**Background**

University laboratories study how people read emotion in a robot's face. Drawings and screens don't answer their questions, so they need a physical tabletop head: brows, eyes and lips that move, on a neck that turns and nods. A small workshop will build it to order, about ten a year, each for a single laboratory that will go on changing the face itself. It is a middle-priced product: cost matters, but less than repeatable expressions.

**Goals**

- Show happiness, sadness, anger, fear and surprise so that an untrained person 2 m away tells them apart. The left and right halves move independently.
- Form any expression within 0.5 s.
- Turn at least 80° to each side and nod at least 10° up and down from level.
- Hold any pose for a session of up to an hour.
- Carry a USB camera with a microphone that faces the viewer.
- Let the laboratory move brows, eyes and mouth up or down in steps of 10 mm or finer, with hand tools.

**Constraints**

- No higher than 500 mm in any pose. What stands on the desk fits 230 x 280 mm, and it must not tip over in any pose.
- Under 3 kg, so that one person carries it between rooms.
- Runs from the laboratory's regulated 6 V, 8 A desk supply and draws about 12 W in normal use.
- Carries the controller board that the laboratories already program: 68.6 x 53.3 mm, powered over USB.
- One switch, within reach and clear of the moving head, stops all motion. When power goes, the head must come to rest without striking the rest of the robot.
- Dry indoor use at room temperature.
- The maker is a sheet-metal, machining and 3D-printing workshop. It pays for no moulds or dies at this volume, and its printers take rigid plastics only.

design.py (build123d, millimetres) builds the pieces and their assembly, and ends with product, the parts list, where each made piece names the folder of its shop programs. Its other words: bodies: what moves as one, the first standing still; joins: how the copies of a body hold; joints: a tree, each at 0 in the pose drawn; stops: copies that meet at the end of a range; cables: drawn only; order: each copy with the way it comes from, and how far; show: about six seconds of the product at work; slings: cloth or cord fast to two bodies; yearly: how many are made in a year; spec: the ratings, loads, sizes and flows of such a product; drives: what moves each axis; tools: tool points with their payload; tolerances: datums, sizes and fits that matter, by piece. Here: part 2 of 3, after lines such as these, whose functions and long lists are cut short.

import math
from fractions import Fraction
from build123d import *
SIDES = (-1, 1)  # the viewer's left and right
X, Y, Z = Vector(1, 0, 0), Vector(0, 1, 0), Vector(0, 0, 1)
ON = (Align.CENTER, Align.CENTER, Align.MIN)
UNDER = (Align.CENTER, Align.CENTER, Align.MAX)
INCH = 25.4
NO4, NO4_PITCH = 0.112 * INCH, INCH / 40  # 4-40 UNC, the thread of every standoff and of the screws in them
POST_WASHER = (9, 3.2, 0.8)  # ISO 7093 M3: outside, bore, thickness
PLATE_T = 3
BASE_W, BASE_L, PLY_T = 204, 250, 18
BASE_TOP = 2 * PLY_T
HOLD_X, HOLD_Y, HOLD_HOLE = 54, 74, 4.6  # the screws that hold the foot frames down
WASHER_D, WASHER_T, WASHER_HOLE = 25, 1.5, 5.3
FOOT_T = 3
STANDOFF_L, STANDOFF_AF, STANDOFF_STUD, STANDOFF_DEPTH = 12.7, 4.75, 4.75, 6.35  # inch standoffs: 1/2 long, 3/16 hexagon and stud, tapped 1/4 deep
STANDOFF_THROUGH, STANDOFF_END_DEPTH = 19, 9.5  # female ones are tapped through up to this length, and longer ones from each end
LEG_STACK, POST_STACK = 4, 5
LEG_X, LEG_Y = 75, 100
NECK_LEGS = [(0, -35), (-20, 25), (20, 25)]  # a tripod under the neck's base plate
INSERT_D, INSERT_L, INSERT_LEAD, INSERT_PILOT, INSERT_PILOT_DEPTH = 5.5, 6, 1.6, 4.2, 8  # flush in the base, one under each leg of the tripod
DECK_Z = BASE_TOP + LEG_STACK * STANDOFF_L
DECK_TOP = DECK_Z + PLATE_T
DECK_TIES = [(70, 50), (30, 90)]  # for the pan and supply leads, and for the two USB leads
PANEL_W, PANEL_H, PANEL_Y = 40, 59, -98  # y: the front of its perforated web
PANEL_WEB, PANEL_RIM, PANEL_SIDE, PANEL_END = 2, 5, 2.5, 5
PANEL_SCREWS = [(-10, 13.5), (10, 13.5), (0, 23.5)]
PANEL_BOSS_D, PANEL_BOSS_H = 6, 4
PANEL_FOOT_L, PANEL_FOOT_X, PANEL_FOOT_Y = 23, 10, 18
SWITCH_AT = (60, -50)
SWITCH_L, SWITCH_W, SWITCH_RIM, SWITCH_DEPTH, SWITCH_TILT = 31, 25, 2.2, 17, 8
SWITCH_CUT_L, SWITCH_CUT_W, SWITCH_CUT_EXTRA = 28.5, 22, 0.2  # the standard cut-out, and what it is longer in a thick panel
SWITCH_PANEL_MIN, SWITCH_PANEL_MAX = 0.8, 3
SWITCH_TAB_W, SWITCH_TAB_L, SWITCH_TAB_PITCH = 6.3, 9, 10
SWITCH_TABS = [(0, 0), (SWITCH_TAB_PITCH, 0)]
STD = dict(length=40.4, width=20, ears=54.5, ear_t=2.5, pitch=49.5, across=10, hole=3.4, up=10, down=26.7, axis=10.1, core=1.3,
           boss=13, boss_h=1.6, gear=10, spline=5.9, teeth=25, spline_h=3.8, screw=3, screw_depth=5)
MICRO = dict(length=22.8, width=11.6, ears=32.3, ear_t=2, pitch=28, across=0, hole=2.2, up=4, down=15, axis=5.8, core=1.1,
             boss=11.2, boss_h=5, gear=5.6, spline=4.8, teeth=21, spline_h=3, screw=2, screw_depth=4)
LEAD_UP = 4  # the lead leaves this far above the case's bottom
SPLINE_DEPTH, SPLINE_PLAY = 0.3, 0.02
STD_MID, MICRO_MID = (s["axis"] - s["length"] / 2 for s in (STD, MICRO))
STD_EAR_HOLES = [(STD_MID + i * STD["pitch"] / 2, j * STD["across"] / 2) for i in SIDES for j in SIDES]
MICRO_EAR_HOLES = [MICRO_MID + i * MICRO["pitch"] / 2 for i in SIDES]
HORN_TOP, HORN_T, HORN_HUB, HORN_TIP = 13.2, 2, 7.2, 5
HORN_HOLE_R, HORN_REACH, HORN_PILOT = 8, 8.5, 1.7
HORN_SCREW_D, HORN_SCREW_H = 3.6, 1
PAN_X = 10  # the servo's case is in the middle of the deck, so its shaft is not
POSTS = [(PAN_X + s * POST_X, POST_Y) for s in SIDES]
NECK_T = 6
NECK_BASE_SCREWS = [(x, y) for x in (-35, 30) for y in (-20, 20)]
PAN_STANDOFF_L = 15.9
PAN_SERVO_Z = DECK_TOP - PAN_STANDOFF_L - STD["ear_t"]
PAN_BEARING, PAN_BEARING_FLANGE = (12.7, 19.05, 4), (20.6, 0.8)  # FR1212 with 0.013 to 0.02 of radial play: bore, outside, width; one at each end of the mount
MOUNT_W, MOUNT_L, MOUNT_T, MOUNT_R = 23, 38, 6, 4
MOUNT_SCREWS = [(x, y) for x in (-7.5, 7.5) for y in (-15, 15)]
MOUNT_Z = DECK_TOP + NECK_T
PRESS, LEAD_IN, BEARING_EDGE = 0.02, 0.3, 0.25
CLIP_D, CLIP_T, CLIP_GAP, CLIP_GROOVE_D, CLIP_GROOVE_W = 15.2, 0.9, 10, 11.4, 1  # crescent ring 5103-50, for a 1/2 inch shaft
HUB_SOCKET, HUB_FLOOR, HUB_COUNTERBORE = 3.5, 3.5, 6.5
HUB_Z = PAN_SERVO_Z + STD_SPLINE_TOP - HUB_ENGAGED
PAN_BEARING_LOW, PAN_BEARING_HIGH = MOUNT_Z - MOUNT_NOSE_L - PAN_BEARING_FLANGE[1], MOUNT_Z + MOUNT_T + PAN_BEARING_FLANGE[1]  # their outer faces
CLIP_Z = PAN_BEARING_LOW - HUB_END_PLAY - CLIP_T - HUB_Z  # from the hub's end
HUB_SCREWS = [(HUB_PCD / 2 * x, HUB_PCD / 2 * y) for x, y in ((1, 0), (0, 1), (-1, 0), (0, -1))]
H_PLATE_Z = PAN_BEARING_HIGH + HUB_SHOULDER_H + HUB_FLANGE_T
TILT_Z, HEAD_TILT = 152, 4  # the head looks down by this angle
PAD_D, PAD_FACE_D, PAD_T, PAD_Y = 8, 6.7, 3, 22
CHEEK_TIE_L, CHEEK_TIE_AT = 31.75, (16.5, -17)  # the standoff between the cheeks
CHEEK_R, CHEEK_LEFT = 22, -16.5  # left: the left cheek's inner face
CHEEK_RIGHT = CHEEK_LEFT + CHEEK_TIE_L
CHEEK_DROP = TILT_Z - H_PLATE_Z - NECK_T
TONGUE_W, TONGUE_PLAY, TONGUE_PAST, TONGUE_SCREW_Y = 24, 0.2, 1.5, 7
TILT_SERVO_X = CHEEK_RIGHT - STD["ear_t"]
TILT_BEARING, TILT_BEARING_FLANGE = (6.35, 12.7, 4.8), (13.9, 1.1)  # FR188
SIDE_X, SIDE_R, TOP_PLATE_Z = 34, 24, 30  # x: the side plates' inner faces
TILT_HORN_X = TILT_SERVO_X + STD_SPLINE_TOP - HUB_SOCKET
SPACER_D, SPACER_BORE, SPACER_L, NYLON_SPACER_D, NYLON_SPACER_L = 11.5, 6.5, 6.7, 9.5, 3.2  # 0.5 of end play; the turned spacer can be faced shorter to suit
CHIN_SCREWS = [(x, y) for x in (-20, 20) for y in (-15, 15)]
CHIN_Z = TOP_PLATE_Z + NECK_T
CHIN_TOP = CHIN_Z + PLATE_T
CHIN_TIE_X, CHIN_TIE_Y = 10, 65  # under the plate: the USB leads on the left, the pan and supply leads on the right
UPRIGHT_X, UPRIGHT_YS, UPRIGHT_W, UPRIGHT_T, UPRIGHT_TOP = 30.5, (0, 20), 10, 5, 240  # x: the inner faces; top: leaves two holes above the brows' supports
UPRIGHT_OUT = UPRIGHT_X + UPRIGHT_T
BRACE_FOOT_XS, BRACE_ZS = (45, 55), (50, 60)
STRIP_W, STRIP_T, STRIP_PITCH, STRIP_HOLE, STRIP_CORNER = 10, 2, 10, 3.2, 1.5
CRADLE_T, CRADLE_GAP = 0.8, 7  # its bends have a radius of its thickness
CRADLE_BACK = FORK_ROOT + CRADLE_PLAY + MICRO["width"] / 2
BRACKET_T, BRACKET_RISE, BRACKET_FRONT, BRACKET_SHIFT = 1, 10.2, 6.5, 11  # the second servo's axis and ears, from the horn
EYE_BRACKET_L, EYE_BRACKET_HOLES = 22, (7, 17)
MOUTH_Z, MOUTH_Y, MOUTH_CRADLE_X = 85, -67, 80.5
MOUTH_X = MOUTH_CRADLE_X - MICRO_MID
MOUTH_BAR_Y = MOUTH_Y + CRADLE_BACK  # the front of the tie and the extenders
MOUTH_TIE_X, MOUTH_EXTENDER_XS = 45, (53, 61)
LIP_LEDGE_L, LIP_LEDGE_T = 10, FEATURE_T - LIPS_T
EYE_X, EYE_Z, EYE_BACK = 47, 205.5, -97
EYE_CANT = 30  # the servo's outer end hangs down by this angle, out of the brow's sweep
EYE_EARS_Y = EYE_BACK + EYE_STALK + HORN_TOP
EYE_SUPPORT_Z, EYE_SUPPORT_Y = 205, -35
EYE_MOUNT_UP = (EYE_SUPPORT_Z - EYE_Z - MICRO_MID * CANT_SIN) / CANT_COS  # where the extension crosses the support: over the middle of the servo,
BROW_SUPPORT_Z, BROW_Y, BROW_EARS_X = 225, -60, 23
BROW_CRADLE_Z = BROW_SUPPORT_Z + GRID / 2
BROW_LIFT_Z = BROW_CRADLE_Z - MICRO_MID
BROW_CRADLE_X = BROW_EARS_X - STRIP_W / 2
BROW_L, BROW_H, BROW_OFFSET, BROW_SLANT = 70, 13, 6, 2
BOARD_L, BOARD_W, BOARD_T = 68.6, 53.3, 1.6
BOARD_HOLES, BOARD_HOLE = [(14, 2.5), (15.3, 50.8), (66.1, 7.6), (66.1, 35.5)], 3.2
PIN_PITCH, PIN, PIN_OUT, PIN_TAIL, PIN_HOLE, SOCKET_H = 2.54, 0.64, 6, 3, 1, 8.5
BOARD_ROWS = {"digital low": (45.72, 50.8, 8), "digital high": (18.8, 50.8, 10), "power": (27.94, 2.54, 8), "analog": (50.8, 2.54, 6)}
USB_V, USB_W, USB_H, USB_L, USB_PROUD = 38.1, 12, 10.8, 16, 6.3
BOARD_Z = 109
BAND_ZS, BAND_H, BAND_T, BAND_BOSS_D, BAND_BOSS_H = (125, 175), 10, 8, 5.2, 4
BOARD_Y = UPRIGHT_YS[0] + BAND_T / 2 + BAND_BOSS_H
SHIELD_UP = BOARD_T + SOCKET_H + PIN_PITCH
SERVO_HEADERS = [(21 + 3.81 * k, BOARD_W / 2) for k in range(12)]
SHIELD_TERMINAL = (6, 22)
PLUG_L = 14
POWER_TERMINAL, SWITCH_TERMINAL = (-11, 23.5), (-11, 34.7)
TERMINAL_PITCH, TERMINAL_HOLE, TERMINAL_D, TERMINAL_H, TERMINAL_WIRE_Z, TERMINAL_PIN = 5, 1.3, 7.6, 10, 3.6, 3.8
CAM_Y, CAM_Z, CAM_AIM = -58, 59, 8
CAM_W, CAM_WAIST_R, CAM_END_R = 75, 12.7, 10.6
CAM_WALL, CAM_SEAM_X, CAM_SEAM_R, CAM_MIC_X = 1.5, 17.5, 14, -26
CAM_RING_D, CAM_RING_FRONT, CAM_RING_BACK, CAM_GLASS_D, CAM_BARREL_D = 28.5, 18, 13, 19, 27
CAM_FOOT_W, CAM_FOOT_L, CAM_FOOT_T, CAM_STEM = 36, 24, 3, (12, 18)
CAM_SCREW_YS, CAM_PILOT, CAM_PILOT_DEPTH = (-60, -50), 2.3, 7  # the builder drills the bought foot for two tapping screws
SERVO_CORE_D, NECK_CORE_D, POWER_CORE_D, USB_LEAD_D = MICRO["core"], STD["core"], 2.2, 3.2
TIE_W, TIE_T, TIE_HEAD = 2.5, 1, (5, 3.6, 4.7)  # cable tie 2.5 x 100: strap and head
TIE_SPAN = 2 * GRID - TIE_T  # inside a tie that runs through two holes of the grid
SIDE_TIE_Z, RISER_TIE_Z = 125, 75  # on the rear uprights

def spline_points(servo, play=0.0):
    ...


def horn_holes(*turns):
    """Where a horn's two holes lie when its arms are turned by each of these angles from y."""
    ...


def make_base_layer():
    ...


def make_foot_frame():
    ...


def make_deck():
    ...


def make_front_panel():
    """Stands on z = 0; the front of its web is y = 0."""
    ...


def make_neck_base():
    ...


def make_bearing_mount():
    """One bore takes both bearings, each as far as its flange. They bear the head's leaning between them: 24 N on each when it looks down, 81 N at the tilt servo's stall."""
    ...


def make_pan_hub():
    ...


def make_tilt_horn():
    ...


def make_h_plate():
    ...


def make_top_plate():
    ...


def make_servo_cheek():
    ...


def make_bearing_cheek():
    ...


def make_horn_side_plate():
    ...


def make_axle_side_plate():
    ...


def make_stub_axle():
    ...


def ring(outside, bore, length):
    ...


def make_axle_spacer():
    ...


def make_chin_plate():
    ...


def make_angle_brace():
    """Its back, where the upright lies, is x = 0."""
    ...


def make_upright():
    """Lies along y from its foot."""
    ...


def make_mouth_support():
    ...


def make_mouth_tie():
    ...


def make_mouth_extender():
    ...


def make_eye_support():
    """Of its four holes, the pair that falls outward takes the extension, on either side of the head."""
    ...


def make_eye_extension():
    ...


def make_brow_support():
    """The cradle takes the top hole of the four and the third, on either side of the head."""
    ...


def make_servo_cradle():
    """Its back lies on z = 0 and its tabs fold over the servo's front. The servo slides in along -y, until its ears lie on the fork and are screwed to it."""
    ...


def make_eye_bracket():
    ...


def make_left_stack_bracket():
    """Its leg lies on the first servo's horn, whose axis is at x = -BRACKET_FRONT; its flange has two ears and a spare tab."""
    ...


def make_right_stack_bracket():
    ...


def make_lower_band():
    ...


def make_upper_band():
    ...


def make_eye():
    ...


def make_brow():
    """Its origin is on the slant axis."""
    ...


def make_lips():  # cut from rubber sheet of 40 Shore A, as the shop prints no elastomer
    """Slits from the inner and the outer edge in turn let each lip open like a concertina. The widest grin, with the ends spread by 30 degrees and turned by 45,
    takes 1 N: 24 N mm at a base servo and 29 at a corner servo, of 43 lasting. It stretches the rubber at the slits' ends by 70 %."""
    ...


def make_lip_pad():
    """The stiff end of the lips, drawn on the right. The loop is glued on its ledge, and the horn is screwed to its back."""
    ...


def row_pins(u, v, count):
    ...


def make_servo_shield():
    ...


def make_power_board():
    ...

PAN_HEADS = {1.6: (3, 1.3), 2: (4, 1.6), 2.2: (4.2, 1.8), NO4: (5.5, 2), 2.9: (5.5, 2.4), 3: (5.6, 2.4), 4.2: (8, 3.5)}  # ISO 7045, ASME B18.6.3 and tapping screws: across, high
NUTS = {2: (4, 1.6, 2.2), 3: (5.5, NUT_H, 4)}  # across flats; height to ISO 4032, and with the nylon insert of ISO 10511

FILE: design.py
def make_screw(d, length, tapping=False):
    across, high = PAN_HEADS[d]
    tip, point = (0.1 * d, 0.8 * d) if tapping else (0.38 * d, 0.12 * d)
    with BuildPart() as screw:
        with BuildSketch(Plane.XZ):
            Polygon((0, -length), (tip, -length), (d / 2, point - length), (d / 2, 0), (across / 2, 0), (across / 2, 0.45 * high),
                    (0.43 * across, 0.8 * high), (0.29 * across, high), (0, high), align=None)
        revolve(axis=Axis.Z)
        with Locations((0, 0, high)):
            for turn in (0, 90):
                Box(0.5 * across, 0.12 * across, 0.55 * high, rotation=(0, 0, turn), align=UNDER, mode=Mode.SUBTRACT)
    return screw.part


def make_nut(d, insert=True):
    flats, high, over_insert = NUTS[d]
    with BuildPart() as nut:
        with BuildSketch():
            RegularPolygon(flats / 2, 6, major_radius=False)
        extrude(amount=high)
        if insert:
            with Locations((0, 0, high)):
                Cone(0.475 * flats, 0.4 * flats, over_insert - high, align=ON)
        Hole(d / 2)
    return nut.part


def standoff_taps(length, male):
    """From and to, along z, of each tapped hole."""
    if male:
        return [(length, length - STANDOFF_DEPTH)]
    return [(0, length)] if length <= STANDOFF_THROUGH else [(0, STANDOFF_END_DEPTH), (length, length - STANDOFF_END_DEPTH)]


def make_standoff(length, male=False):
    """Hexagonal, from z = 0 up; a male one has its stud below."""
    with BuildPart() as standoff:
        with BuildSketch():
            RegularPolygon(STANDOFF_AF / 2, 6, major_radius=False)
        extrude(amount=length)
        for start, end in standoff_taps(length, male):
            with Locations((0, 0, (start + end) / 2)):
                Cylinder(NO4 / 2, abs(end - start), mode=Mode.SUBTRACT)
        if male:
            Cylinder(NO4 / 2, STANDOFF_STUD, align=UNDER)
    return standoff.part


def make_wood_insert():
    with BuildPart() as insert:
        Cylinder(INSERT_D / 2, INSERT_L, align=UNDER)
        chamfer(insert.edges().group_by(Axis.Z)[0], (INSERT_D - INSERT_PILOT) / 2 + 0.1)
        Hole(NO4 / 2)
    return insert.part


def make_crescent_ring():
    """It opens toward -y."""
    with BuildPart() as clip:
        add(ring(CLIP_D, CLIP_GROOVE_D, CLIP_T))
        Box(CLIP_GAP, CLIP_D, CLIP_T, align=(Align.CENTER, Align.MAX, Align.MIN), mode=Mode.SUBTRACT)
    return clip.part


def make_inner_ring(bore, outside, width):
    with BuildPart() as inner:
        add(ring(bore + 0.3 * (outside - bore), bore, width))
        chamfer(inner.edges().filter_by(GeomType.CIRCLE).group_by(SortBy.RADIUS)[0], BEARING_EDGE)
    return inner.part


def make_outer_ring(bore, outside, width, flange=None):
    """With its balls and shields, which stand back from the faces."""
    with BuildPart() as outer:
        Cylinder(outside / 2, width, align=ON)
        if flange:
            Cylinder(flange[0] / 2, flange[1], align=ON)
        Hole((bore + 0.3 * (outside - bore)) / 2 + 0.03)
        with Locations((0, 0, 0), (0, 0, width)):
            Cylinder((bore + 0.7 * (outside - bore)) / 2, 0.6, mode=Mode.SUBTRACT)
    return outer.part


def make_servo_case(s):
    mid, top = s["axis"] - s["length"] / 2, s["up"] + s["boss_h"]
    with BuildPart() as case:
        with BuildSketch(Plane.XY.offset(-s["down"])):
            with Locations((mid, 0)):
                RectangleRounded(s["length"], s["width"], 0.05 * s["width"])
        extrude(amount=s["down"] + s["up"])
        with BuildSketch(Plane.XY.offset(-0.8 * s["down"]), Plane.XY.offset(-0.1 * s["down"])):  # seams between floor, middle and lid
            with Locations((mid, 0)):
                Rectangle(s["length"] + 1, s["width"] + 1)
                Rectangle(s["length"] - 0.5, s["width"] - 0.5, mode=Mode.SUBTRACT)
        extrude(amount=0.25, mode=Mode.SUBTRACT)
        with BuildSketch():
            with Locations((mid, 0)):
                RectangleRounded(s["ears"], s["width"], 0.08 * s["width"])
                with GridLocations(s["pitch"], s["across"], 2, 2 if s["across"] else 1):
                    Circle(s["hole"] / 2, mode=Mode.SUBTRACT)
        extrude(amount=s["ear_t"])
        with BuildSketch(Plane.XY.offset(s["up"])):
            Circle(s["boss"] / 2)
            with Locations((-s["boss"] / 2 - 0.15 * s["gear"], 0)):
                Circle(s["gear"] / 2)
        extrude(amount=s["boss_h"])
        with Locations((0, 0, top)):
            Hole(s["spline"] / 2 + 0.05, s["boss_h"] + 2)
        with Locations((s["axis"], 0, LEAD_UP - s["down"])):
            Box(3, 4.4, 2, mode=Mode.SUBTRACT)  # where the lead comes out
        head = 0.17 * s["width"]
        with BuildSketch(Plane.XY.offset(-s["down"])):  # the heads of its four case screws, sunk in the floor
            with Locations((mid, 0)), GridLocations(s["length"] - 1.6 * head, s["width"] - 1.6 * head, 2, 2):
                Circle(0.6 * head)
                Circle(0.48 * head, mode=Mode.SUBTRACT)
                for turn in (0, 90):
                    Rectangle(0.6 * head, 0.15 * head, rotation=turn)
        extrude(amount=0.3 * head, mode=Mode.SUBTRACT)
    return case.part


def make_servo_output(s):
    top = s["up"] + s["boss_h"]
    with BuildPart() as output:
        with Locations((0, 0, top)):
            Cylinder(s["spline"] / 2, s["boss_h"] + 2, align=UNDER)
        with BuildSketch(Plane.XY.offset(top)):
            Polygon(*spline_points(s), align=None)
        extrude(amount=s["spline_h"])
        with Locations((0, 0, top + s["spline_h"])):
            Hole(s["screw"] / 2, s["screw_depth"])
    return output.part


def make_micro_horn():
    """A horn with its centre screw, in the servo's coordinates; its arms lie along y."""
    spline_top = MICRO["up"] + MICRO["boss_h"] + MICRO["spline_h"]
    with BuildPart() as horn:
        with BuildSketch(Plane.XY.offset(HORN_TOP)):
            SlotCenterToCenter(2 * HORN_REACH, HORN_TIP, rotation=90)
            with Locations(*horn_holes(0)):
                Circle(HORN_PILOT / 2, mode=Mode.SUBTRACT)
        extrude(amount=-HORN_T)
        with Locations((0, 0, HORN_TOP)):
            Cylinder(HORN_HUB / 2, HORN_TOP - MICRO["up"] - MICRO["boss_h"] - 0.5, align=UNDER)
            Cylinder(HORN_SCREW_D / 2, HORN_SCREW_H, align=ON)
        with BuildSketch(Plane.XY.offset(spline_top)):
            Polygon(*spline_points(MICRO, SPLINE_PLAY), align=None)
        extrude(amount=-MICRO["spline_h"], mode=Mode.SUBTRACT)
        with Locations((0, 0, spline_top)):
            Cylinder(MICRO["screw"] / 2 - 0.05, MICRO["screw_depth"] - 1, align=UNDER)
    return horn.part


def make_controller_board():
    with BuildPart() as board:
        with BuildSketch():
            RectangleRounded(BOARD_L, BOARD_W, 1, align=Align.MIN)
            with Locations(*BOARD_HOLES):
                Circle(BOARD_HOLE / 2, mode=Mode.SUBTRACT)
        extrude(amount=BOARD_T)
        with Locations(*[p for row in BOARD_ROWS.values() for p in row_pins(*row)]):
            Cone(0.3, 0.8, 1.4, align=UNDER)  # solder joints
    return board.part


def make_controller_parts():
    """Sockets, chip and power jack, on the board's solder mask."""
    mask = 0.1
    with BuildPart() as parts:
        with BuildSketch(Plane.XY.offset(BOARD_T)):
            with Locations((USB_L - USB_PROUD, 1)):
                Rectangle(BOARD_L - USB_L + USB_PROUD - 1, BOARD_W - 2, align=Align.MIN)
            with Locations(*BOARD_HOLES):
                Circle(2.2, mode=Mode.SUBTRACT)
        extrude(amount=mask)
        with Locations((0, 0, BOARD_T)):
            for u, v, count in BOARD_ROWS.values():
                with Locations((u + (count - 1) * PIN_PITCH / 2, v)):
                    Box(count * PIN_PITCH, PIN_PITCH, SOCKET_H, align=ON)
            with Locations((46, 16.5)):
                Box(35.5, 10, 7, align=ON)
            with Locations((4.8, 8)):
                Box(13.4, 9, USB_H, align=ON)
        with Locations(*[(u, v, BOARD_T + SOCKET_H) for row in BOARD_ROWS.values() for u, v in row_pins(*row)]):
            Box(PIN - PRESS, PIN - PRESS, PIN_OUT + 0.5, align=UNDER, mode=Mode.SUBTRACT)
    return parts.part


USB_B = (8.4, 7.7, 9)  # the USB B plug's nose: wide, high, deep


def make_controller_socket():
    with BuildPart() as socket:
        with Locations((USB_L / 2 - USB_PROUD, USB_V, BOARD_T)):
            Box(USB_L, USB_W, USB_H, align=ON)
        with BuildSketch(Plane.YZ.offset(-USB_PROUD)):
            with Locations((USB_V, BOARD_T + USB_H / 2)):
                Rectangle(USB_B[0] - PRESS, USB_B[1] - PRESS)
        extrude(amount=USB_B[2], mode=Mode.SUBTRACT)
    return socket.part


USB_GRIP_L = 28


def make_usb_plug(nose, grip):
    """Its nose points down -z; the cable leaves the grip at the top."""
    with BuildPart() as plug:
        Box(*nose, align=UNDER)
        with BuildSketch():
            RectangleRounded(*grip, 2)
        extrude(amount=USB_GRIP_L - 6)
        Cylinder(3, USB_GRIP_L, align=ON)
    return plug.part


def make_pin_header(count):
    """Pins along x from the origin; the bar stands on z = 0."""
    with BuildPart() as header:
        with Locations(((count - 1) * PIN_PITCH / 2, 0)):
            Box(count * PIN_PITCH, PIN_PITCH, PIN_PITCH, align=ON)
        with Locations(*[(u, v, -PIN_TAIL) for u, v in row_pins(0, 0, count)]):
            Box(PIN, PIN, PIN_TAIL + PIN_PITCH + PIN_OUT, align=ON)
    return header.part


def make_servo_plug():
    with BuildPart() as plug:
        with Locations((PIN_PITCH, 0)):
            Box(3 * PIN_PITCH + 0.2, PIN_PITCH, PLUG_L, align=ON)
        chamfer(plug.edges().filter_by(Axis.Z).group_by(Axis.Y)[0], 0.5)
        with Locations(*row_pins(0, 0, 3)):
            Box(PIN - PRESS, PIN - PRESS, PIN_OUT + 0.5, align=ON, mode=Mode.SUBTRACT)
    return plug.part


def make_terminal_block():
    """Two poles along y; the wires enter from -x."""
    with BuildPart() as block:
        Box(TERMINAL_D, 2 * TERMINAL_PITCH, TERMINAL_H, align=ON)
        chamfer(block.edges().filter_by(Axis.Y).group_by(Axis.Z)[-1], 1.4)
        with GridLocations(0, TERMINAL_PITCH, 1, 2):
            Cylinder(0.5, TERMINAL_PIN, align=UNDER)
            with Locations((0, 0, TERMINAL_H)):
                Hole(1.8, 2)
            with Locations((-TERMINAL_D / 2, 0, TERMINAL_WIRE_Z)):
                Box(TERMINAL_D, 2.6, 3.2, mode=Mode.SUBTRACT)
    return block.part


def make_cable_tie(span, behind, bundle):
    """Drawn shut round a web of plate, which lies below y = 0, and the leads on it, which run along z."""
    with BuildPart() as tie:
        with BuildSketch():
            with Locations((0, (bundle - behind) / 2)):
                RectangleRounded(span + 2 * TIE_T, behind + bundle + 2 * TIE_T, 1.5 * TIE_T)
                RectangleRounded(span, behind + bundle, 0.5 * TIE_T, mode=Mode.SUBTRACT)
        extrude(amount=TIE_W / 2, both=True)
        with Locations((0, bundle, 0)):
            Box(*TIE_HEAD, align=(Align.CENTER, Align.MIN, Align.CENTER))
    return tie.part


def make_tilt_pad():
    with BuildPart() as pad:
        Cone(PAD_FACE_D / 2, PAD_D / 2, PAD_T, align=UNDER)
    return pad.part


def make_switch_housing():
    with BuildPart() as housing:
        with Locations((0, 0, SWITCH_RIM / 2)):
            Box(SWITCH_L, SWITCH_W, SWITCH_RIM)
        fillet(housing.edges().filter_by(Axis.Z), 1)
        chamfer(housing.faces().sort_by(Axis.Z)[-1].edges(), 0.5)
        with Locations((0, 0, -SWITCH_DEPTH / 2)):
            Box(SWITCH_CUT_L - 0.3, SWITCH_CUT_W - 0.3, SWITCH_DEPTH)
        with BuildSketch(Plane.XZ):  # snap wedges at both ends; their slopes take every panel thickness
            end = SWITCH_CUT_L / 2 - 0.2
            Polygon((end, -SWITCH_PANEL_MIN), (end + 0.75, -SWITCH_PANEL_MAX - 0.4), (end, -SWITCH_DEPTH * 0.65), align=None)
            mirror(about=Plane.YZ)
        extrude(amount=SWITCH_CUT_W * 0.22, both=True)
        with Locations((0, 0, -2.5 - SWITCH_L / 10)):  # well for the rocker
            Box(SWITCH_CUT_L - 2.3, SWITCH_CUT_W - 1.7, SWITCH_L, align=(Align.CENTER, Align.CENTER, Align.MIN), mode=Mode.SUBTRACT)
        with Locations(Location((0, 0, SWITCH_RIM / 2), (90, 0, 0))):
            Cylinder(0.65, SWITCH_CUT_W - 0.8, mode=Mode.SUBTRACT)  # the rocker's pivots snap in here
        with Locations(*[(x, y, -SWITCH_DEPTH - SWITCH_TAB_L / 2) for x, y in SWITCH_TABS]):
            Box(0.8, SWITCH_TAB_W, SWITCH_TAB_L)
        with Locations(*[Location((x, y, -SWITCH_DEPTH - SWITCH_TAB_L * 0.6), (0, 90, 0)) for x, y in SWITCH_TABS]):
            Cylinder(SWITCH_TAB_W / 7, 2, mode=Mode.SUBTRACT)
    return housing.part


def make_switch_rocker():
    r, slope = SWITCH_CUT_L / 2 - 1.3, math.tan(math.radians(SWITCH_TILT))
    top = SWITCH_RIM / 2 + 0.3  # height of the V's bottom above the pivot
    with BuildPart() as level:
        with BuildSketch(Plane.XZ):
            Circle(r)
            Polygon((0, top), (r, top + r * slope), (r, -2), (-r, -2), (-r, top + r * slope), align=None, mode=Mode.INTERSECT)
        extrude(amount=SWITCH_CUT_W / 2 - 1, both=True)
        with Locations(Location((0, 0, 0), (90, 0, 0))):
            Cylinder(0.6, SWITCH_CUT_W - 0.9)
        with BuildSketch(Plane(Location((0.55 * r, 0, top + 0.55 * r * slope), (0, -SWITCH_TILT, 0)))):
            Rectangle(r * 0.4, 0.6)  # I: on
        extrude(amount=-0.2, mode=Mode.SUBTRACT)
        with BuildSketch(Plane(Location((-0.55 * r, 0, top + 0.55 * r * slope), (0, SWITCH_TILT, 0)))):
            Circle(r * 0.2)  # O: off
            Circle(r * 0.2 - 0.5, mode=Mode.SUBTRACT)
        extrude(amount=-0.2, mode=Mode.SUBTRACT)
    with BuildPart() as rocker:  # drawn off, its O end pressed
        with Locations(Location((0, 0, SWITCH_RIM / 2), (0, -SWITCH_TILT, 0))):
            add(level.part)
    return rocker.part


def webcam_body(inset=0.0):
    """The webcam's barrel, along x; it looks along +z, with y up."""
    tip, lean = CAM_W / 2 - inset, math.radians(9)  # lean: the slope at which the flank runs into the round end
    r = CAM_END_R - inset
    joint = (tip - r + r * math.sin(lean), r * math.cos(lean))
    with BuildPart() as body:
        with BuildSketch(Plane.XY):
            with BuildLine():
                ThreePointArc((-joint[0], joint[1]), (0, CAM_WAIST_R - inset), joint)
                for s in SIDES:
                    RadiusArc((s * joint[0], joint[1]), (s * tip, 0), s * r)
                Line((tip, 0), (-tip, 0))
            make_face()
        revolve(axis=Axis.X)
    return body.part.rotate(Axis.X, -60)


def make_webcam_front():
    with BuildPart() as seams:
        with BuildSketch():
            with Locations(*[(s * CAM_SEAM_X, 0) for s in SIDES]):
                Circle(CAM_SEAM_R + 0.5)
                Circle(CAM_SEAM_R - 0.5, mode=Mode.SUBTRACT)
            Rectangle(2 * CAM_SEAM_X, 3 * CAM_SEAM_R, mode=Mode.SUBTRACT)
        extrude(amount=CAM_RING_BACK)
        add(webcam_body(0.5), mode=Mode.SUBTRACT)
    with BuildPart() as front:
        add(webcam_body())
        split(bisect_by=Plane.XY)
        add(seams.part, mode=Mode.SUBTRACT)
        Cylinder(CAM_BARREL_D / 2, CAM_RING_BACK, align=ON)
        add(webcam_body(CAM_WALL), mode=Mode.SUBTRACT)
        Hole(CAM_GLASS_D / 2)
        with BuildSketch():
            with Locations((CAM_MIC_X, 0)):
                SlotOverall(6, 2, rotation=90)
        extrude(amount=CAM_RING_BACK, mode=Mode.SUBTRACT)
    return front.part


def make_webcam_back():
    with BuildPart() as back:
        add(webcam_body())
        add(webcam_body(CAM_WALL), mode=Mode.SUBTRACT)
        split(bisect_by=Plane.XY, keep=Keep.BOTTOM)
        with Locations(*[(s * 18, 0, -3) for s in SIDES]):
            Cylinder(2, 8, align=UNDER)  # posts for the board
        with Locations((0, 0, -CAM_WAIST_R)):
            Cylinder(USB_LEAD_D / 2 + 0.2, 4 * CAM_WALL, mode=Mode.SUBTRACT)
    return back.part


def make_webcam_ring():
    r, glass = CAM_RING_D / 2, CAM_GLASS_D / 2
    with BuildPart() as bezel:
        with BuildSketch(Plane.XZ):
            Polygon((glass, CAM_RING_BACK), (r, CAM_RING_BACK), (r, CAM_RING_FRONT - 1), (r - 0.8, CAM_RING_FRONT), (r - 2.2, CAM_RING_FRONT),
                    (r - 2.2, CAM_RING_FRONT - 0.6), (r - 3, CAM_RING_FRONT - 0.6), (glass, CAM_RING_FRONT - 2), align=None)
        revolve(axis=Axis.Z)
        with Locations((0, 2 - r, CAM_RING_FRONT)):
            Box(6, 3, 1.6, align=UNDER, mode=Mode.SUBTRACT)  # the window of its pilot lamp
    return bezel.part


def make_webcam_lens():
    """Holder, threaded barrel and front glass, over the sensor."""
    glass, top = CAM_GLASS_D / 2, CAM_RING_FRONT - 3
    with BuildPart() as lens:
        with BuildSketch(Plane.XZ):
            Polygon((4.5, -2), (7, -2), (7, 6), (6, 6), (6, 11), (glass, 11), (glass, top), (7, top), (6.5, top - 1), (0, top - 0.4), (0, 3), (4.5, 3), align=None)
        revolve(axis=Axis.Z)
    return lens.part


def make_webcam_board():
    """With the image sensor, the controller chip and the microphone."""
    with BuildPart() as board:
        with Locations((0, 0, -3)):
            Box(56, 15, 1, align=ON)
        with Locations((0, 0, -2)):
            Box(5.5, 5.5, 1, align=ON)
            with Locations((14, 0)):
                Box(7, 7, 1, align=ON)
            with Locations((CAM_MIC_X + 2, 0)):
                Cylinder(3, 4, align=ON)
    return board.part


def make_webcam_button():
    with BuildPart() as button:
        with BuildSketch(Plane.XZ.offset(-CAM_WAIST_R)):
            with Locations((0, CAM_RING_BACK / 2)):
                SlotOverall(17, 8)
        extrude(amount=-2.8)
        fillet(button.edges().group_by(Axis.Y)[-1], 1.5)
        Cylinder(CAM_BARREL_D / 2, CAM_RING_BACK, align=ON, mode=Mode.SUBTRACT)
    return button.part


CAM_ON_FOOT = Pos(0, 0, CAM_Z - CHIN_TOP) * Rot(90 - CAM_AIM, 0, 0)


def make_webcam_foot():
    with BuildPart() as foot:
        with BuildSketch():
            with BuildLine():
                half, front = CAM_FOOT_W / 2, -CAM_FOOT_L / 2
                ThreePointArc((-half, front + 8), (0, front), (half, front + 8))
                Polyline((half, front + 8), (half, -front), (-half, -front), (-half, front + 8))
            make_face()
        extrude(amount=CAM_FOOT_T, dir=Z)
        fillet(foot.edges().group_by(Axis.Z)[-1], 1)
        with BuildSketch():
            with Locations((0, sum(CAM_SCREW_YS) / 2 - CAM_Y)):
                SlotOverall(CAM_STEM[1], CAM_STEM[0], rotation=90)
        extrude(amount=CAM_Z - CHIN_TOP - 6)
        add(CAM_ON_FOOT * webcam_body(), mode=Mode.SUBTRACT)
        add(CAM_ON_FOOT * Cylinder(CAM_BARREL_D / 2, CAM_RING_BACK, align=ON, mode=Mode.PRIVATE), mode=Mode.SUBTRACT)
        with Locations(*[(0, y - CAM_Y) for y in CAM_SCREW_YS]):
            Cylinder(CAM_PILOT / 2, CAM_PILOT_DEPTH, align=ON, mode=Mode.SUBTRACT)
    return foot.part


# ======== Where each copy stands

def at(origin, z=Z, x=None):
    """A place whose z axis, and x axis if it matters, are given."""
    return Plane(origin, x_dir=x or (X if abs(z.X) < 0.5 else Y), z_dir=z).location


def lifted(places, height):
    return [p * Pos(0, 0, height) for p in places]


def nuts_for(screws, grip):
    return [p * Pos(0, 0, -grip) * Rot(180, 0, 0) for p in screws]


PAN = Pos(PAN_X, 0, 0)
HEAD = Pos(PAN_X, 0, TILT_Z) * Rot(HEAD_TILT, 0, 0)
PANEL = Pos(PAN_X, PANEL_Y, DECK_TOP)
POWER = PANEL * at((0, PANEL_WEB + PANEL_BOSS_H, 0), Y, -X)
SWITCH = at((*SWITCH_AT, DECK_TOP), Z, Y)
ROCKER_PIVOT = SWITCH * at((0, 0, SWITCH_RIM / 2), -Y)
PAN_SERVO = PAN * Pos(0, 0, PAN_SERVO_Z)
TILT_SERVO = PAN * at((TILT_SERVO_X, 0, TILT_Z), X, Z)
CHEEKS = [PAN * at((x, 0, TILT_Z), X, Y) for x in (CHEEK_LEFT - NECK_T, CHEEK_RIGHT)]

SIDE_PLATES = [HEAD * at((x, 0, 0), X, -Y) for x in (-SIDE_X - NECK_T, SIDE_X)]
TILT_BEARING_AT = CHEEKS[0] * Pos(0, 0, -TILT_BEARING_FLANGE[1])
AXLE = HEAD * at((-SIDE_X, 0, 0), X)
BOARD = HEAD * at((-BOARD_W / 2, BOARD_Y, BOARD_Z), Y, Z)
SHIELD = BOARD * Pos(0, 0, SHIELD_UP)
WEBCAM_FOOT = HEAD * Pos(0, CAM_Y, CHIN_TOP)
WEBCAM = WEBCAM_FOOT * CAM_ON_FOOT

# The face servos, left then right. A stack's bracket lies on its first servo's horn and holds the second.
LIFT_SERVOS = [HEAD * at((s * BROW_EARS_X, BROW_Y, BROW_LIFT_Z), X * s, Z) for s in SIDES]
MOUTH_SERVOS = [HEAD * at((s * MOUTH_X, MOUTH_Y, MOUTH_Z + STRIP_W / 2), Z, X * s) for s in SIDES]
EYE_MOUNTS = [HEAD * Pos(s * EYE_X, 0, EYE_Z) * Rot(0, s * EYE_CANT, 0) * Pos(-s * MICRO_MID, 0, 0) for s in SIDES]  # canted, at the middle of the servo
EYE_SERVOS = [mount * at((s * MICRO_MID, EYE_EARS_Y, 0), -Y, X * -s) for mount, s in zip(EYE_MOUNTS, SIDES)]
BROW_BRACKETS = [HEAD * at((s * (BROW_EARS_X + HORN_TOP), BROW_Y - BRACKET_FRONT, BROW_LIFT_Z), X * s, -Y) for s in SIDES]
MOUTH_BRACKETS = [HEAD * at((s * MOUTH_X, MOUTH_Y - BRACKET_FRONT, MOUTH_Z + STRIP_W / 2 + HORN_TOP), Z, -Y) for s in SIDES]
SLANT_SERVOS, CORNER_SERVOS = ([b * at((0, -s * BRACKET_SHIFT, BRACKET_RISE), X, Y * -s) for b, s in zip(brackets, SIDES)] for brackets in (BROW_BRACKETS, MOUTH_BRACKETS))
QUARTER = Rot(0, 0, 90)
LIFT_HORNS, MOUTH_HORNS = ([p * QUARTER for p in servos] for servos in (LIFT_SERVOS, MOUTH_SERVOS))
SLANT_HORNS = [p * Rot(0, 0, -s * BROW_SLANT) for p, s in zip(SLANT_SERVOS, SIDES)]
MOUTH_CRADLES = [HEAD * at((s * MOUTH_CRADLE_X, MOUTH_BAR_Y, MOUTH_Z), -Y, X) for s in SIDES]
BROW_CRADLES = [HEAD * at((s * BROW_CRADLE_X, BROW_Y + CRADLE_BACK, BROW_CRADLE_Z), -Y, Z * -s) for s in SIDES]
LIPS = HEAD * at((0, MOUTH_Y - BRACKET_FRONT - HORN_TOP - LIP_LEDGE_T, MOUTH_Z + STRIP_W / 2 + HORN_TOP + BRACKET_RISE), -Y, X)
CORNER_LEGS = [(x, y) for y in (-LEG_Y, LEG_Y) for x in (-LEG_X, LEG_X)]
LEGS = CORNER_LEGS + NECK_LEGS
UPRIGHTS = [(s, y) for s in SIDES for y in UPRIGHT_YS]
USB_ENDS = [(20, 205), (45, 205)]  # where the two USB leads end, behind the base

AT = {
    "Base layer": [Pos(0, 0, 0), Pos(0, 0, PLY_T)],
    "Foot frame": [Pos(0, 0, BASE_TOP) * Rot(0, 0, turn) for turn in (0, 180)],
    "Hold-down washer": [Pos(x, y, BASE_TOP + FOOT_T) for y in (-HOLD_Y, HOLD_Y) for x in (-HOLD_X, HOLD_X)],
    "Leg standoff": [Pos(x, y, DECK_Z - k * STANDOFF_L) for k in range(1, LEG_STACK) for x, y in LEGS] + [Pos(x, y, BASE_TOP) for x, y in NECK_LEGS],
    "Leg end standoff": [Pos(x, y, BASE_TOP) for x, y in CORNER_LEGS],
    "Leg insert": [Pos(x, y, BASE_TOP) for x, y in NECK_LEGS],
    "Deck": [Pos(0, 0, DECK_Z)],
    "Leg screw": [Pos(x, y, DECK_TOP) for x, y in CORNER_LEGS],
    "Neck leg screw": [Pos(x, y, MOUNT_Z) for x, y in NECK_LEGS],
    "Post washer": [at((x, y, z), up) for z, up in ((DECK_TOP, Z), (DECK_Z, -Z)) for x, y in POSTS],
    "Post end standoff": [Pos(x, y, DECK_TOP + POST_WASHER[2]) for x, y in POSTS],
    "Post standoff": [Pos(x, y, DECK_TOP + POST_WASHER[2] + k * STANDOFF_L) for k in range(1, POST_STACK) for x, y in POSTS],
    "Post screw": [at((x, y, DECK_Z - POST_WASHER[2]), -Z) for x, y in POSTS],
    "Front panel": [PANEL],
    "Panel screw": [PANEL * Pos(s * PANEL_FOOT_X, PANEL_FOOT_Y, PLATE_T) for s in SIDES],
    "Power board": [POWER],
    "Power board screw": [PANEL * at((x, 0, z), -Y) for x, z in PANEL_SCREWS],
    "Stop switch": [SWITCH],
    "Stop rocker": [SWITCH * Pos(0, 0, SWITCH_RIM / 2) * Rot(0, 2 * SWITCH_TILT, 0) * Pos(0, 0, -SWITCH_RIM / 2)],  # on: a push on its raised front end stops the robot
    "Terminal block": [POWER * Pos(*POWER_TERMINAL, BOARD_T), SHIELD * Pos(*SHIELD_TERMINAL, BOARD_T), POWER * Pos(*SWITCH_TERMINAL, BOARD_T)],
    "Neck base": [PAN * Pos(0, 0, DECK_TOP)],
    "Neck base screw": [PAN * Pos(x, y, MOUNT_Z) for x, y in NECK_BASE_SCREWS],
    "Bearing mount": [PAN * Pos(0, 0, MOUNT_Z)],
    "Mount screw": [PAN * Pos(x, y, MOUNT_Z + MOUNT_T) for x, y in MOUNT_SCREWS],
    "Pan bearing outer ring": [PAN * at((0, 0, PAN_BEARING_HIGH), -Z), PAN * Pos(0, 0, PAN_BEARING_LOW)],
    "Pan standoff": [PAN_SERVO * Pos(x, y, STD["ear_t"]) for x, y in STD_EAR_HOLES],
    "Pan standoff screw": [PAN * Pos(x, y, MOUNT_Z) for x, y in STD_EAR_HOLES],
    "Neck servo case": [PAN_SERVO, TILT_SERVO],
    "Neck servo output": [PAN_SERVO, HEAD * at((TILT_SERVO_X, 0, 0), X, -Y)],
    "Pan servo screw": [PAN_SERVO * at((x, y, 0), -Z) for x, y in STD_EAR_HOLES],
    "Neck servo screw": [TILT_SERVO * at((x, y, 0), -Z) for x, y in STD_EAR_HOLES],
    "Pan hub": [PAN * Pos(0, 0, HUB_Z)],
    "Hub retaining ring": [PAN * Pos(0, 0, HUB_Z + CLIP_Z)],
    "H-plate": [PAN * Pos(0, 0, H_PLATE_Z)],
    "H-plate screw": [PAN * Pos(x, y, H_PLATE_Z + NECK_T) for x, y in HUB_SCREWS],
    "Bearing cheek": CHEEKS[:1],
    "Servo cheek": CHEEKS[1:],
    "Cheek screw": [c * at((j * TONGUE_SCREW_Y, -CHEEK_DROP - NECK_T / 2, NECK_T * (s > 0)), Z * s) for c, s in zip(CHEEKS, SIDES) for j in SIDES],
    "Cheek tie": [CHEEKS[0] * Pos(*CHEEK_TIE_AT, NECK_T)],
    "Cheek tie screw": [c * at((*CHEEK_TIE_AT, NECK_T * (s > 0)), Z * s) for c, s in zip(CHEEKS, SIDES)],
    "Tilt bearing outer ring": [TILT_BEARING_AT],
    "Tilt horn": [HEAD * at((TILT_HORN_X, 0, 0), X, -Y)],
    "Axle side plate": SIDE_PLATES[:1],
    "Horn side plate": SIDE_PLATES[1:],
    "Tilt horn screw": [SIDE_PLATES[1] * Pos(x, y, NECK_T) for x, y in HUB_SCREWS],
    "Stub axle": [AXLE],
    "Axle screw": [SIDE_PLATES[0] * Rot(180, 0, 0)],
    "Axle spacer": [AXLE],
    "Nylon spacer": [AXLE * Pos(0, 0, SPACER_L)],
    "Top plate": [HEAD * Pos(0, 0, TOP_PLATE_Z)],
    "Tilt pad": [HEAD * Pos(x, j * PAD_Y, TOP_PLATE_Z) for j in SIDES for x in (CHEEK_LEFT - NECK_T / 2, CHEEK_RIGHT + NECK_T / 2)],
    "Side plate screw": [HEAD * at((s * (SIDE_X + NECK_T), j * TONGUE_SCREW_Y, TOP_PLATE_Z + NECK_T / 2), X * s) for s in SIDES for j in SIDES],
    "Chin plate": [HEAD * Pos(0, 0, CHIN_Z)],
    "Chin screw": [HEAD * Pos(x, y, CHIN_TOP) for x, y in CHIN_SCREWS],
    "Angle brace": [HEAD * at((s * UPRIGHT_OUT, y, CHIN_TOP), Z, X * s) for s, y in UPRIGHTS],
    "Brace screw": [HEAD * Pos(s * x, y, CHIN_TOP + PLATE_T) for s, y in UPRIGHTS for x in BRACE_FOOT_XS],
    "Upright": [HEAD * at((s * UPRIGHT_X, y, CHIN_TOP), X * s, Y * s) for s, y in UPRIGHTS],
    "Upright screw": [HEAD * at((s * (UPRIGHT_OUT + PLATE_T), y, z), X * s) for s, y in UPRIGHTS for z in BRACE_ZS],
    "Mouth support": [HEAD * at((s * UPRIGHT_OUT, MOUTH_BAR_Y + STRIP_T, MOUTH_Z), X * s, -Y) for s in SIDES],
    "Eye support": [HEAD * at((s * UPRIGHT_OUT, EYE_SUPPORT_Y, EYE_SUPPORT_Z), X * s, -Y) for s in SIDES],
    "Brow support": [HEAD * at((s * UPRIGHT_X, BROW_Y + CRADLE_BACK, BROW_SUPPORT_Z), X * -s, -Y) for s in SIDES],
    "Support screw": [HEAD * at((s * (UPRIGHT_OUT + out), y, z), X * s) for z, out in ((MOUTH_Z, STRIP_T), (EYE_SUPPORT_Z, STRIP_T), (BROW_SUPPORT_Z, 0)) for s, y in UPRIGHTS],
    "Mouth tie": [HEAD * at((0, MOUTH_BAR_Y + STRIP_T, MOUTH_Z), -Y, X)],
    "Mouth extender": [HEAD * at((0, MOUTH_BAR_Y + STRIP_T, MOUTH_Z), -Y, X * s) for s in SIDES],
    "Mouth bar screw": [HEAD * at((s * x, MOUTH_BAR_Y, MOUTH_Z), -Y) for s in SIDES for x in (MOUTH_TIE_X, *MOUTH_EXTENDER_XS)],
    "Servo cradle": MOUTH_CRADLES + BROW_CRADLES,
    "Cradle screw": [c * at((j * STRIP_PITCH / 2, 0, -STRIP_T), -Z) for c in MOUTH_CRADLES + BROW_CRADLES for j in SIDES],
    "Eye extension": [mount * at((0, EYE_SUPPORT_Y, -BRACKET_RISE - STRIP_T), Z, Y) for mount in EYE_MOUNTS],
    "Eye extension screw": [mount * at((j * STRIP_PITCH / 2, EYE_SUPPORT_Y + STRIP_T, EYE_MOUNT_UP), Y) for mount in EYE_MOUNTS for j in SIDES],
    "Eye bracket": [mount * at((0, EYE_EARS_Y, -BRACKET_RISE), Z, -Y) for mount in EYE_MOUNTS],
    "Eye bracket screw": [mount * Pos(0, EYE_EARS_Y + d, BRACKET_T - BRACKET_RISE) for mount in EYE_MOUNTS for d in EYE_BRACKET_HOLES],
    "Brow servo case": LIFT_SERVOS + SLANT_SERVOS,
    "Eye servo case": EYE_SERVOS,
    "Mouth servo case": MOUTH_SERVOS + CORNER_SERVOS,
    "Micro servo output": LIFT_HORNS + SLANT_HORNS + EYE_SERVOS + MOUTH_HORNS + CORNER_SERVOS,
    "Left stack bracket": [BROW_BRACKETS[0], MOUTH_BRACKETS[0]],
    "Right stack bracket": [BROW_BRACKETS[1], MOUTH_BRACKETS[1]],
    "Horn screw": [b * Pos(-BRACKET_FRONT, j * HORN_HOLE_R, BRACKET_T) for b in BROW_BRACKETS + MOUTH_BRACKETS for j in SIDES],
    "Feature screw": [horn * at((x, y, HORN_TOP - HORN_T), -Z) for horn in SLANT_HORNS + CORNER_SERVOS + EYE_SERVOS for x, y in horn_holes(0)],
    "Ear screw": [servo * at((x, 0, -BRACKET_T), -Z) for servo in SLANT_SERVOS + CORNER_SERVOS + EYE_SERVOS for x in MICRO_EAR_HOLES],
    "Fork screw": [servo * Pos(x, 0, MICRO["ear_t"]) for servo in LIFT_SERVOS + MOUTH_SERVOS for x in MICRO_EAR_HOLES],
    "Eye": [HEAD * at((s * EYE_X, EYE_BACK, EYE_Z), -Y, X) for s in SIDES],
    "Brow": [p * Pos(0, 0, HORN_TOP) * Rot(0, 0, -s * 90) for p, s in zip(SLANT_HORNS, SIDES)],
    "Lip pad": [LIPS * Rot(0, 0, 180), LIPS],
    "Lips": [LIPS],
    "Lower band": [HEAD * at((0, UPRIGHT_YS[0] - BAND_T / 2, BAND_ZS[0]), Y, -X)],
    "Upper band": [HEAD * at((0, UPRIGHT_YS[0] - BAND_T / 2, BAND_ZS[1]), Y, -X)],
    "Band screw": [HEAD * at((s * UPRIGHT_OUT, UPRIGHT_YS[0], z), X * s) for z in BAND_ZS for s in SIDES],
    "Controller screw": [BOARD * Pos(u, v, BOARD_T) for u, v in BOARD_HOLES],
    "Servo shield": [SHIELD],
    "Servo header": [SHIELD * Pos(u, v - PIN_PITCH, BOARD_T) * QUARTER for u, v in SERVO_HEADERS],
    "USB B plug": [BOARD * at((-USB_PROUD, USB_V, BOARD_T + USB_H / 2), -X, Y)],
    "USB A plug": [at((x, y, 4), -Y, X) for x, y in USB_ENDS],
    "Deck tie": [at((*DECK_TIES[0], DECK_TOP), X, Y), at((*DECK_TIES[1], DECK_TOP), -Y, X)],
    "Chin tie": [HEAD * at((s * CHIN_TIE_X, CHIN_TIE_Y, CHIN_Z), Y, X) for s in SIDES],
    "Side tie": [HEAD * at((s * UPRIGHT_OUT, UPRIGHT_YS[1], SIDE_TIE_Z), Y, Z * s) for s in SIDES],
    "Riser tie": [HEAD * Pos(UPRIGHT_X + UPRIGHT_T / 2, UPRIGHT_YS[1] + UPRIGHT_W / 2, RISER_TIE_Z)],
    "Webcam foot": [WEBCAM_FOOT],
    "Webcam screw": [HEAD * at((0, y, CHIN_Z), -Z) for y in CAM_SCREW_YS],
}
for pins in (6, 8, 10):
    AT[f"Shield pins x{pins}"] = [SHIELD * at((u, v, 0), -Z) for u, v, count in BOARD_ROWS.values() if count == pins]
CONTROLLER = ["Controller board", "Controller parts", "Controller USB socket"]
WEBCAM_HEAD = ["Webcam front", "Webcam back", "Webcam ring", "Webcam lens", "Webcam board", "Webcam button"]
AT |= {name: [BOARD] for name in CONTROLLER} | {name: [WEBCAM] for name in WEBCAM_HEAD}
AT |= {
    "Hold-down screw": lifted(AT["Hold-down washer"], WASHER_T),
    "Pan bearing inner ring": AT["Pan bearing outer ring"],
    "Tilt bearing inner ring": AT["Tilt bearing outer ring"],
    "Micro servo horn": AT["Micro servo output"],
    "Spline screw": lifted(AT["Tilt horn"], HUB_SOCKET + HUB_FLOOR),
    "Servo plug": lifted(AT["Servo header"], PIN_PITCH),
    "Panel nut": nuts_for(AT["Panel screw"], 2 * PLATE_T),
    "Power board nut": nuts_for(AT["Power board screw"], PANEL_WEB + PANEL_BOSS_H + BOARD_T),
    "Neck base nut": nuts_for(AT["Neck base screw"], NECK_T + PLATE_T),
    "Brace nut": nuts_for(AT["Brace screw"], 2 * PLATE_T),
    "Upright nut": nuts_for(AT["Upright screw"], PLATE_T + UPRIGHT_T),
    "Support nut": nuts_for(AT["Support screw"], UPRIGHT_T + STRIP_T),
    "Mouth bar nut": nuts_for(AT["Mouth bar screw"], 2 * STRIP_T),
    "Cradle nut": nuts_for(AT["Cradle screw"], STRIP_T + CRADLE_T),
    "Eye extension nut": nuts_for(AT["Eye extension screw"], 2 * STRIP_T),
    "Eye bracket nut": nuts_for(AT["Eye bracket screw"], STRIP_T + BRACKET_T),
    "Ear nut": nuts_for(AT["Ear screw"], MICRO["ear_t"] + BRACKET_T),
    "Fork nut": nuts_for(AT["Fork screw"], MICRO["ear_t"] + CRADLE_T),
}


def placed(name, piece):
    return [place * piece for place in AT[name]]


if __name__ == "__main__":
    m3 = {length: make_screw(3, length) for length in (5, 8, 10, 12, 14)}
    no4 = {sixteenths: make_screw(NO4, sixteenths * INCH / 16) for sixteenths in (5, 6, 9)}
    nut, standoff, micro = make_nut(3), make_standoff(STANDOFF_L, male=True), make_servo_case(MICRO)
    assembly = Compound(children=[
        *placed("Base layer", make_base_layer()),  # Base layer
        *placed("Foot frame", make_foot_frame()),  # Foot frame
        *placed("Hold-down washer", ring(WASHER_D, WASHER_HOLE, WASHER_T)),  # Hold-down washer
        *placed("Hold-down screw", make_screw(4.2, 32, True)),  # Hold-down screw
        *placed("Leg standoff", standoff),  # Leg standoff
        *placed("Leg end standoff", make_standoff(STANDOFF_L)),  # Leg end standoff
        *placed("Leg insert", make_wood_insert()),  # Leg insert
        *placed("Deck", make_deck()),  # Deck
        *placed("Leg screw", no4[5]),  # Leg screw
        *placed("Neck leg screw", no4[9]),  # Neck leg screw
        *placed("Post washer", ring(*POST_WASHER)),  # Post washer
        *placed("Post end standoff", make_standoff(STANDOFF_L)),  # Post end standoff
        *placed("Post standoff", standoff),  # Post standoff
        *placed("Post screw", no4[6]),  # Post screw
        *placed("Front panel", make_front_panel()),  # Front panel
        *placed("Panel screw", m3[12]),  # Panel screw
        *placed("Panel nut", nut),  # Panel nut
        *placed("Power board", make_power_board()),  # Power board
        *placed("Power board screw", m3[12]),  # Power board screw
        *placed("Power board nut", nut),  # Power board nut
        *placed("Stop switch", make_switch_housing()),  # Stop switch
        *placed("Stop rocker", make_switch_rocker()),  # Stop rocker
        *placed("Terminal block", make_terminal_block()),  # Terminal block
        *placed("Neck base", make_neck_base()),  # Neck base
        *placed("Neck base screw", m3[14]),  # Neck base screw
        *placed("Neck base nut", nut),  # Neck base nut
        *placed("Bearing mount", make_bearing_mount()),  # Bearing mount
        *placed("Mount screw", m3[12]),  # Mount screw
        *placed("Pan bearing outer ring", make_outer_ring(*PAN_BEARING, PAN_BEARING_FLANGE)),  # Pan bearing outer ring
        *placed("Pan bearing inner ring", make_inner_ring(*PAN_BEARING)),  # Pan bearing inner ring
        *placed("Pan standoff", make_standoff(PAN_STANDOFF_L)),  # Pan standoff
        *placed("Pan standoff screw", no4[9]),  # Pan standoff screw
        *placed("Neck servo case", make_servo_case(STD)),  # Neck servo case
        *placed("Neck servo output", make_servo_output(STD)),  # Neck servo output
        *placed("Pan servo screw", no4[5]),  # Pan servo screw
        *placed("Neck servo screw", m3[10]),  # Neck servo screw
        *placed("Pan hub", make_pan_hub()),  # Pan hub
        *placed("Hub retaining ring", make_crescent_ring()),  # Hub retaining ring
        *placed("Spline screw", m3[8]),  # Spline screw
        *placed("H-plate", make_h_plate()),  # H-plate
        *placed("H-plate screw", m3[10]),  # H-plate screw
        *placed("Bearing cheek", make_bearing_cheek()),  # Bearing cheek
        *placed("Servo cheek", make_servo_cheek()),  # Servo cheek
        *placed("Cheek screw", m3[12]),  # Cheek screw
        *placed("Cheek tie", make_standoff(CHEEK_TIE_L)),  # Cheek tie
        *placed("Cheek tie screw", no4[9]),  # Cheek tie screw
        *placed("Tilt bearing outer ring", make_outer_ring(*TILT_BEARING, TILT_BEARING_FLANGE)),  # Tilt bearing outer ring
        *placed("Tilt bearing inner ring", make_inner_ring(*TILT_BEARING)),  # Tilt bearing inner ring
        *placed("Tilt horn", make_tilt_horn()),  # Tilt horn
        *placed("Axle side plate", make_axle_side_plate()),  # Axle side plate
        *placed("Horn side plate", make_horn_side_plate()),  # Horn side plate
        *placed("Tilt horn screw", m3[12]),  # Tilt horn screw
        *placed("Stub axle", make_stub_axle()),  # Stub axle
        *placed("Axle screw", m3[12]),  # Axle screw
        *placed("Axle spacer", make_axle_spacer()),  # Axle spacer
        *placed("Nylon spacer", ring(NYLON_SPACER_D, SPACER_BORE, NYLON_SPACER_L)),  # Nylon spacer
        *placed("Top plate", make_top_plate()),  # Top plate
        *placed("Tilt pad", make_tilt_pad()),  # Tilt pad
        *placed("Side plate screw", m3[12]),  # Side plate screw
        *placed("Chin plate", make_chin_plate()),  # Chin plate
        *placed("Chin screw", m3[10]),  # Chin screw
        *placed("Angle brace", make_angle_brace()),  # Angle brace
        *placed("Brace screw", m3[12]),  # Brace screw
        *placed("Brace nut", nut),  # Brace nut
        *placed("Upright", make_upright()),  # Upright
        *placed("Upright screw", m3[14]),  # Upright screw
        *placed("Upright nut", nut),  # Upright nut
        *placed("Mouth support", make_mouth_support()),  # Mouth support
        *placed("Eye support", make_eye_support()),  # Eye support
        *placed("Brow support", make_brow_support()),  # Brow support
        *placed("Support screw", m3[12]),  # Support screw
        *placed("Support nut", nut),  # Support nut
        *placed("Mouth tie", make_mouth_tie()),  # Mouth tie
        *placed("Mouth extender", make_mouth_extender()),  # Mouth extender
        *placed("Mouth bar screw", m3[10]),  # Mouth bar screw
        *placed("Mouth bar nut", nut),  # Mouth bar nut
        *placed("Servo cradle", make_servo_cradle()),  # Servo cradle
        *placed("Cradle screw", m3[5]),  # Cradle screw
        *placed("Cradle nut", make_nut(3, insert=False)),  # Cradle nut
        *placed("Eye extension", make_eye_extension()),  # Eye extension
        *placed("Eye extension screw", m3[10]),  # Eye extension screw
        *placed("Eye extension nut", nut),  # Eye extension nut
        *placed("Eye bracket", make_eye_bracket()),  # Eye bracket
        *placed("Eye bracket screw", m3[8]),  # Eye bracket screw
        *placed("Eye bracket nut", nut),  # Eye bracket nut
        *placed("Brow servo case", micro),  # Brow servo case
        *placed("Eye servo case", micro),  # Eye servo case
        *placed("Mouth servo case", micro),  # Mouth servo case
        *placed("Micro servo output", make_servo_output(MICRO)),  # Micro servo output
        *placed("Micro servo horn", make_micro_horn()),  # Micro servo horn
        *placed("Left stack bracket", make_left_stack_bracket()),  # Left stack bracket
        *placed("Right stack bracket", make_right_stack_bracket()),  # Right stack bracket
        *placed("Horn screw", make_screw(2.2, 4.5, True)),  # Horn screw
        *placed("Feature screw", make_screw(1.6, 5, True)),  # Feature screw
        *placed("Ear screw", make_screw(2, 6)),  # Ear screw
        *placed("Ear nut", make_nut(2)),  # Ear nut
        *placed("Fork screw", make_screw(2, 6)),  # Fork screw
        *placed("Fork nut", make_nut(2)),  # Fork nut
        *placed("Eye", make_eye()),  # Eye
        *placed("Brow", make_brow()),  # Brow
        *placed("Lip pad", make_lip_pad()),  # Lip pad
        *placed("Lips", make_lips()),  # Lips
        *placed("Lower band", make_lower_band()),  # Lower band
        *placed("Upper band", make_upper_band()),  # Upper band
        *placed("Band screw", make_screw(2.9, 13, True)),  # Band screw
        *placed("Controller board", make_controller_board()),  # Controller board
        *placed("Controller parts", make_controller_parts()),  # Controller parts
        *placed("Controller USB socket", make_controller_socket()),  # Controller USB socket
        *placed("Controller screw", make_screw(2.2, 6.5, True)),  # Controller screw
        *placed("Servo shield", make_servo_shield()),  # Servo shield
        *placed("Shield pins x6", make_pin_header(6)),  # Shield pins x6
        *placed("Shield pins x8", make_pin_header(8)),  # Shield pins x8
        *placed("Shield pins x10", make_pin_header(10)),  # Shield pins x10
        *placed("Servo header", make_pin_header(3)),  # Servo header
        *placed("Servo plug", make_servo_plug()),  # Servo plug
        *placed("USB B plug", make_usb_plug(USB_B, (15, 12))),  # USB B plug
        *placed("USB A plug", make_usb_plug((12, 4.5, 12), (16, 8))),  # USB A plug
        *placed("Webcam foot", make_webcam_foot()),  # Webcam foot
        *placed("Webcam front", make_webcam_front()),  # Webcam front
        *placed("Webcam back", make_webcam_back()),  # Webcam back
        *placed("Webcam ring", make_webcam_ring()),  # Webcam ring
        *placed("Webcam lens", make_webcam_lens()),  # Webcam lens
        *placed("Webcam board", make_webcam_board()),  # Webcam board
        *placed("Webcam button", make_webcam_button()),  # Webcam button
        *placed("Webcam screw", make_screw(2.9, 9.5, True)),  # Webcam screw
        *placed("Deck tie", make_cable_tie(TIE_SPAN, PLATE_T, USB_LEAD_D)),  # Deck tie
        *placed("Chin tie", make_cable_tie(TIE_SPAN, PLATE_T, USB_LEAD_D)),  # Chin tie
        *placed("Side tie", make_cable_tie(TIE_SPAN, UPRIGHT_T, 2 * SERVO_CORE_D)),  # Side tie
        *placed("Riser tie", make_cable_tie(UPRIGHT_T, (UPRIGHT_W - TIE_T) / 2, POWER_CORE_D + 2 * NECK_CORE_D)),  # Riser tie
    ])


# ======== The product

def copies(*names):
    return [f"{name}-{k + 1}" for name in names for k in range(len(AT[name]))]


def some(name, *numbers):
    return [f"{name}-{k}" for k in numbers]


def place_of(copy):
    name, _, number = copy.rpartition("-")
    return AT[name][int(number) - 1]


def spot(place, *point):
    return [round(v, 2) for v in (place * Pos(*point)).position]


def way(place, direction):
    return [round(v, 5) for v in (place * Pos(direction)).position - place.position]


def made(folder, material, finish, **more):
    return {"folder": folder, "material": material, "finish": finish, **more}


def bought(name, material, finish, grams, **more):
    return {"bought": name, "material": material, "finish": finish, "grams": grams, **more}


def thread(start, end, male=False, d=NO4, pitch=NO4_PITCH):
    """A thread along a piece's z axis."""
    return {"male": male, "d": round(d, 3), "pitch": pitch, "from": [0, 0, round(start, 2)], "to": [0, 0, round(end, 2)]}


def inches(length):
    return Fraction(round(16 * length / INCH), 16)


def standoff_entry(length, grams, male=False):
    threads = [thread(*tap) for tap in standoff_taps(length, male)] + [thread(0, -STANDOFF_STUD, True)] * male
    return bought(f"hexagon standoff 4-40 UNC x {inches(length)} inch, {'male' if male else 'female'}-female, 3/16 across flats, aluminium", "aluminium", "aluminium", grams, threads=threads)


def no4_screw_entry(sixteenths, grams):
    length = sixteenths * INCH / 16
    return bought(f"pan head machine screw 4-40 UNC x {inches(length)} inch, cross recess, nylon patch", "mild steel", "zinc steel", grams, threads=[thread(0, -length, True)])


NECK_SERVO = "hobby servo standard 55 g, metal gears, 1 N m, ball bearings, potentiometer, 25-tooth spline, 6 V 2 A"
FACE_SERVO = "hobby servo sub-micro 8 g, nylon gears 260:1, potentiometer, 6 V 0.4 A, 0.13 N m"
ROCKER_SWITCH = "rectangular rocker switch 31 x 25, cut-out 28.5 x 22, 1-pole, 16 A"
UNO, CAMERA = "controller board Arduino Uno R3, 5 V from USB", "USB webcam 720p with microphone and foot, 5 V 0.2 A"
PAN_BEARING_NAME, TILT_BEARING_NAME = "flanged ball bearing FR1212 ZZ, 12.7 x 19.05 x 4", "flanged ball bearing FR188 ZZ, 6.35 x 12.7 x 4.8"
BLACK, GREY, RED, STRIP, ANODISED = "black plastic", "#c9c6c0 plastic", "#f0143c plastic", ("aluminium 5052-H32", "aluminium"), ("aluminium 5052-H32", "black anodised")
TIES = ["Deck tie", "Chin tie", "Side tie", "Riser tie"]
SCREWS = {
    "ISO7045 M3x5": ["Cradle screw"],
    "ISO7045 M3x8": ["Spline screw", "Eye bracket screw"],
    "ISO7045 M3x10": ["Neck servo screw", "H-plate screw", "Chin screw", "Mouth bar screw", "Eye extension screw"],
    "ISO7045 M3x12": ["Panel screw", "Power board screw", "Mount screw", "Cheek screw", "Tilt horn screw", "Axle screw", "Side plate screw", "Brace screw", "Support screw"],
    "ISO7045 M3x14": ["Neck base screw", "Upright screw"],
    "ISO10511 M3": ["Panel nut", "Power board nut", "Neck base nut", "Brace nut", "Upright nut", "Support nut", "Mouth bar nut", "Eye extension nut", "Eye bracket nut"],
    "ISO4032 M3": ["Cradle nut"], "ISO7045 M2x6": ["Ear screw"], "ISO10511 M2": ["Ear nut"], "TAPPING 1.6x5": ["Feature screw"],
    "TAPPING 2.2x4.5": ["Horn screw"], "TAPPING 2.2x6.5": ["Controller screw"], "TAPPING 2.9x9.5": ["Webcam screw"], "TAPPING 2.9x13": ["Band screw"], "TAPPING 4.2x32": ["Hold-down screw"],
}
PIECES = {
    "Base layer": made("base_layer", "plywood", "#d9ab80 plywood"),
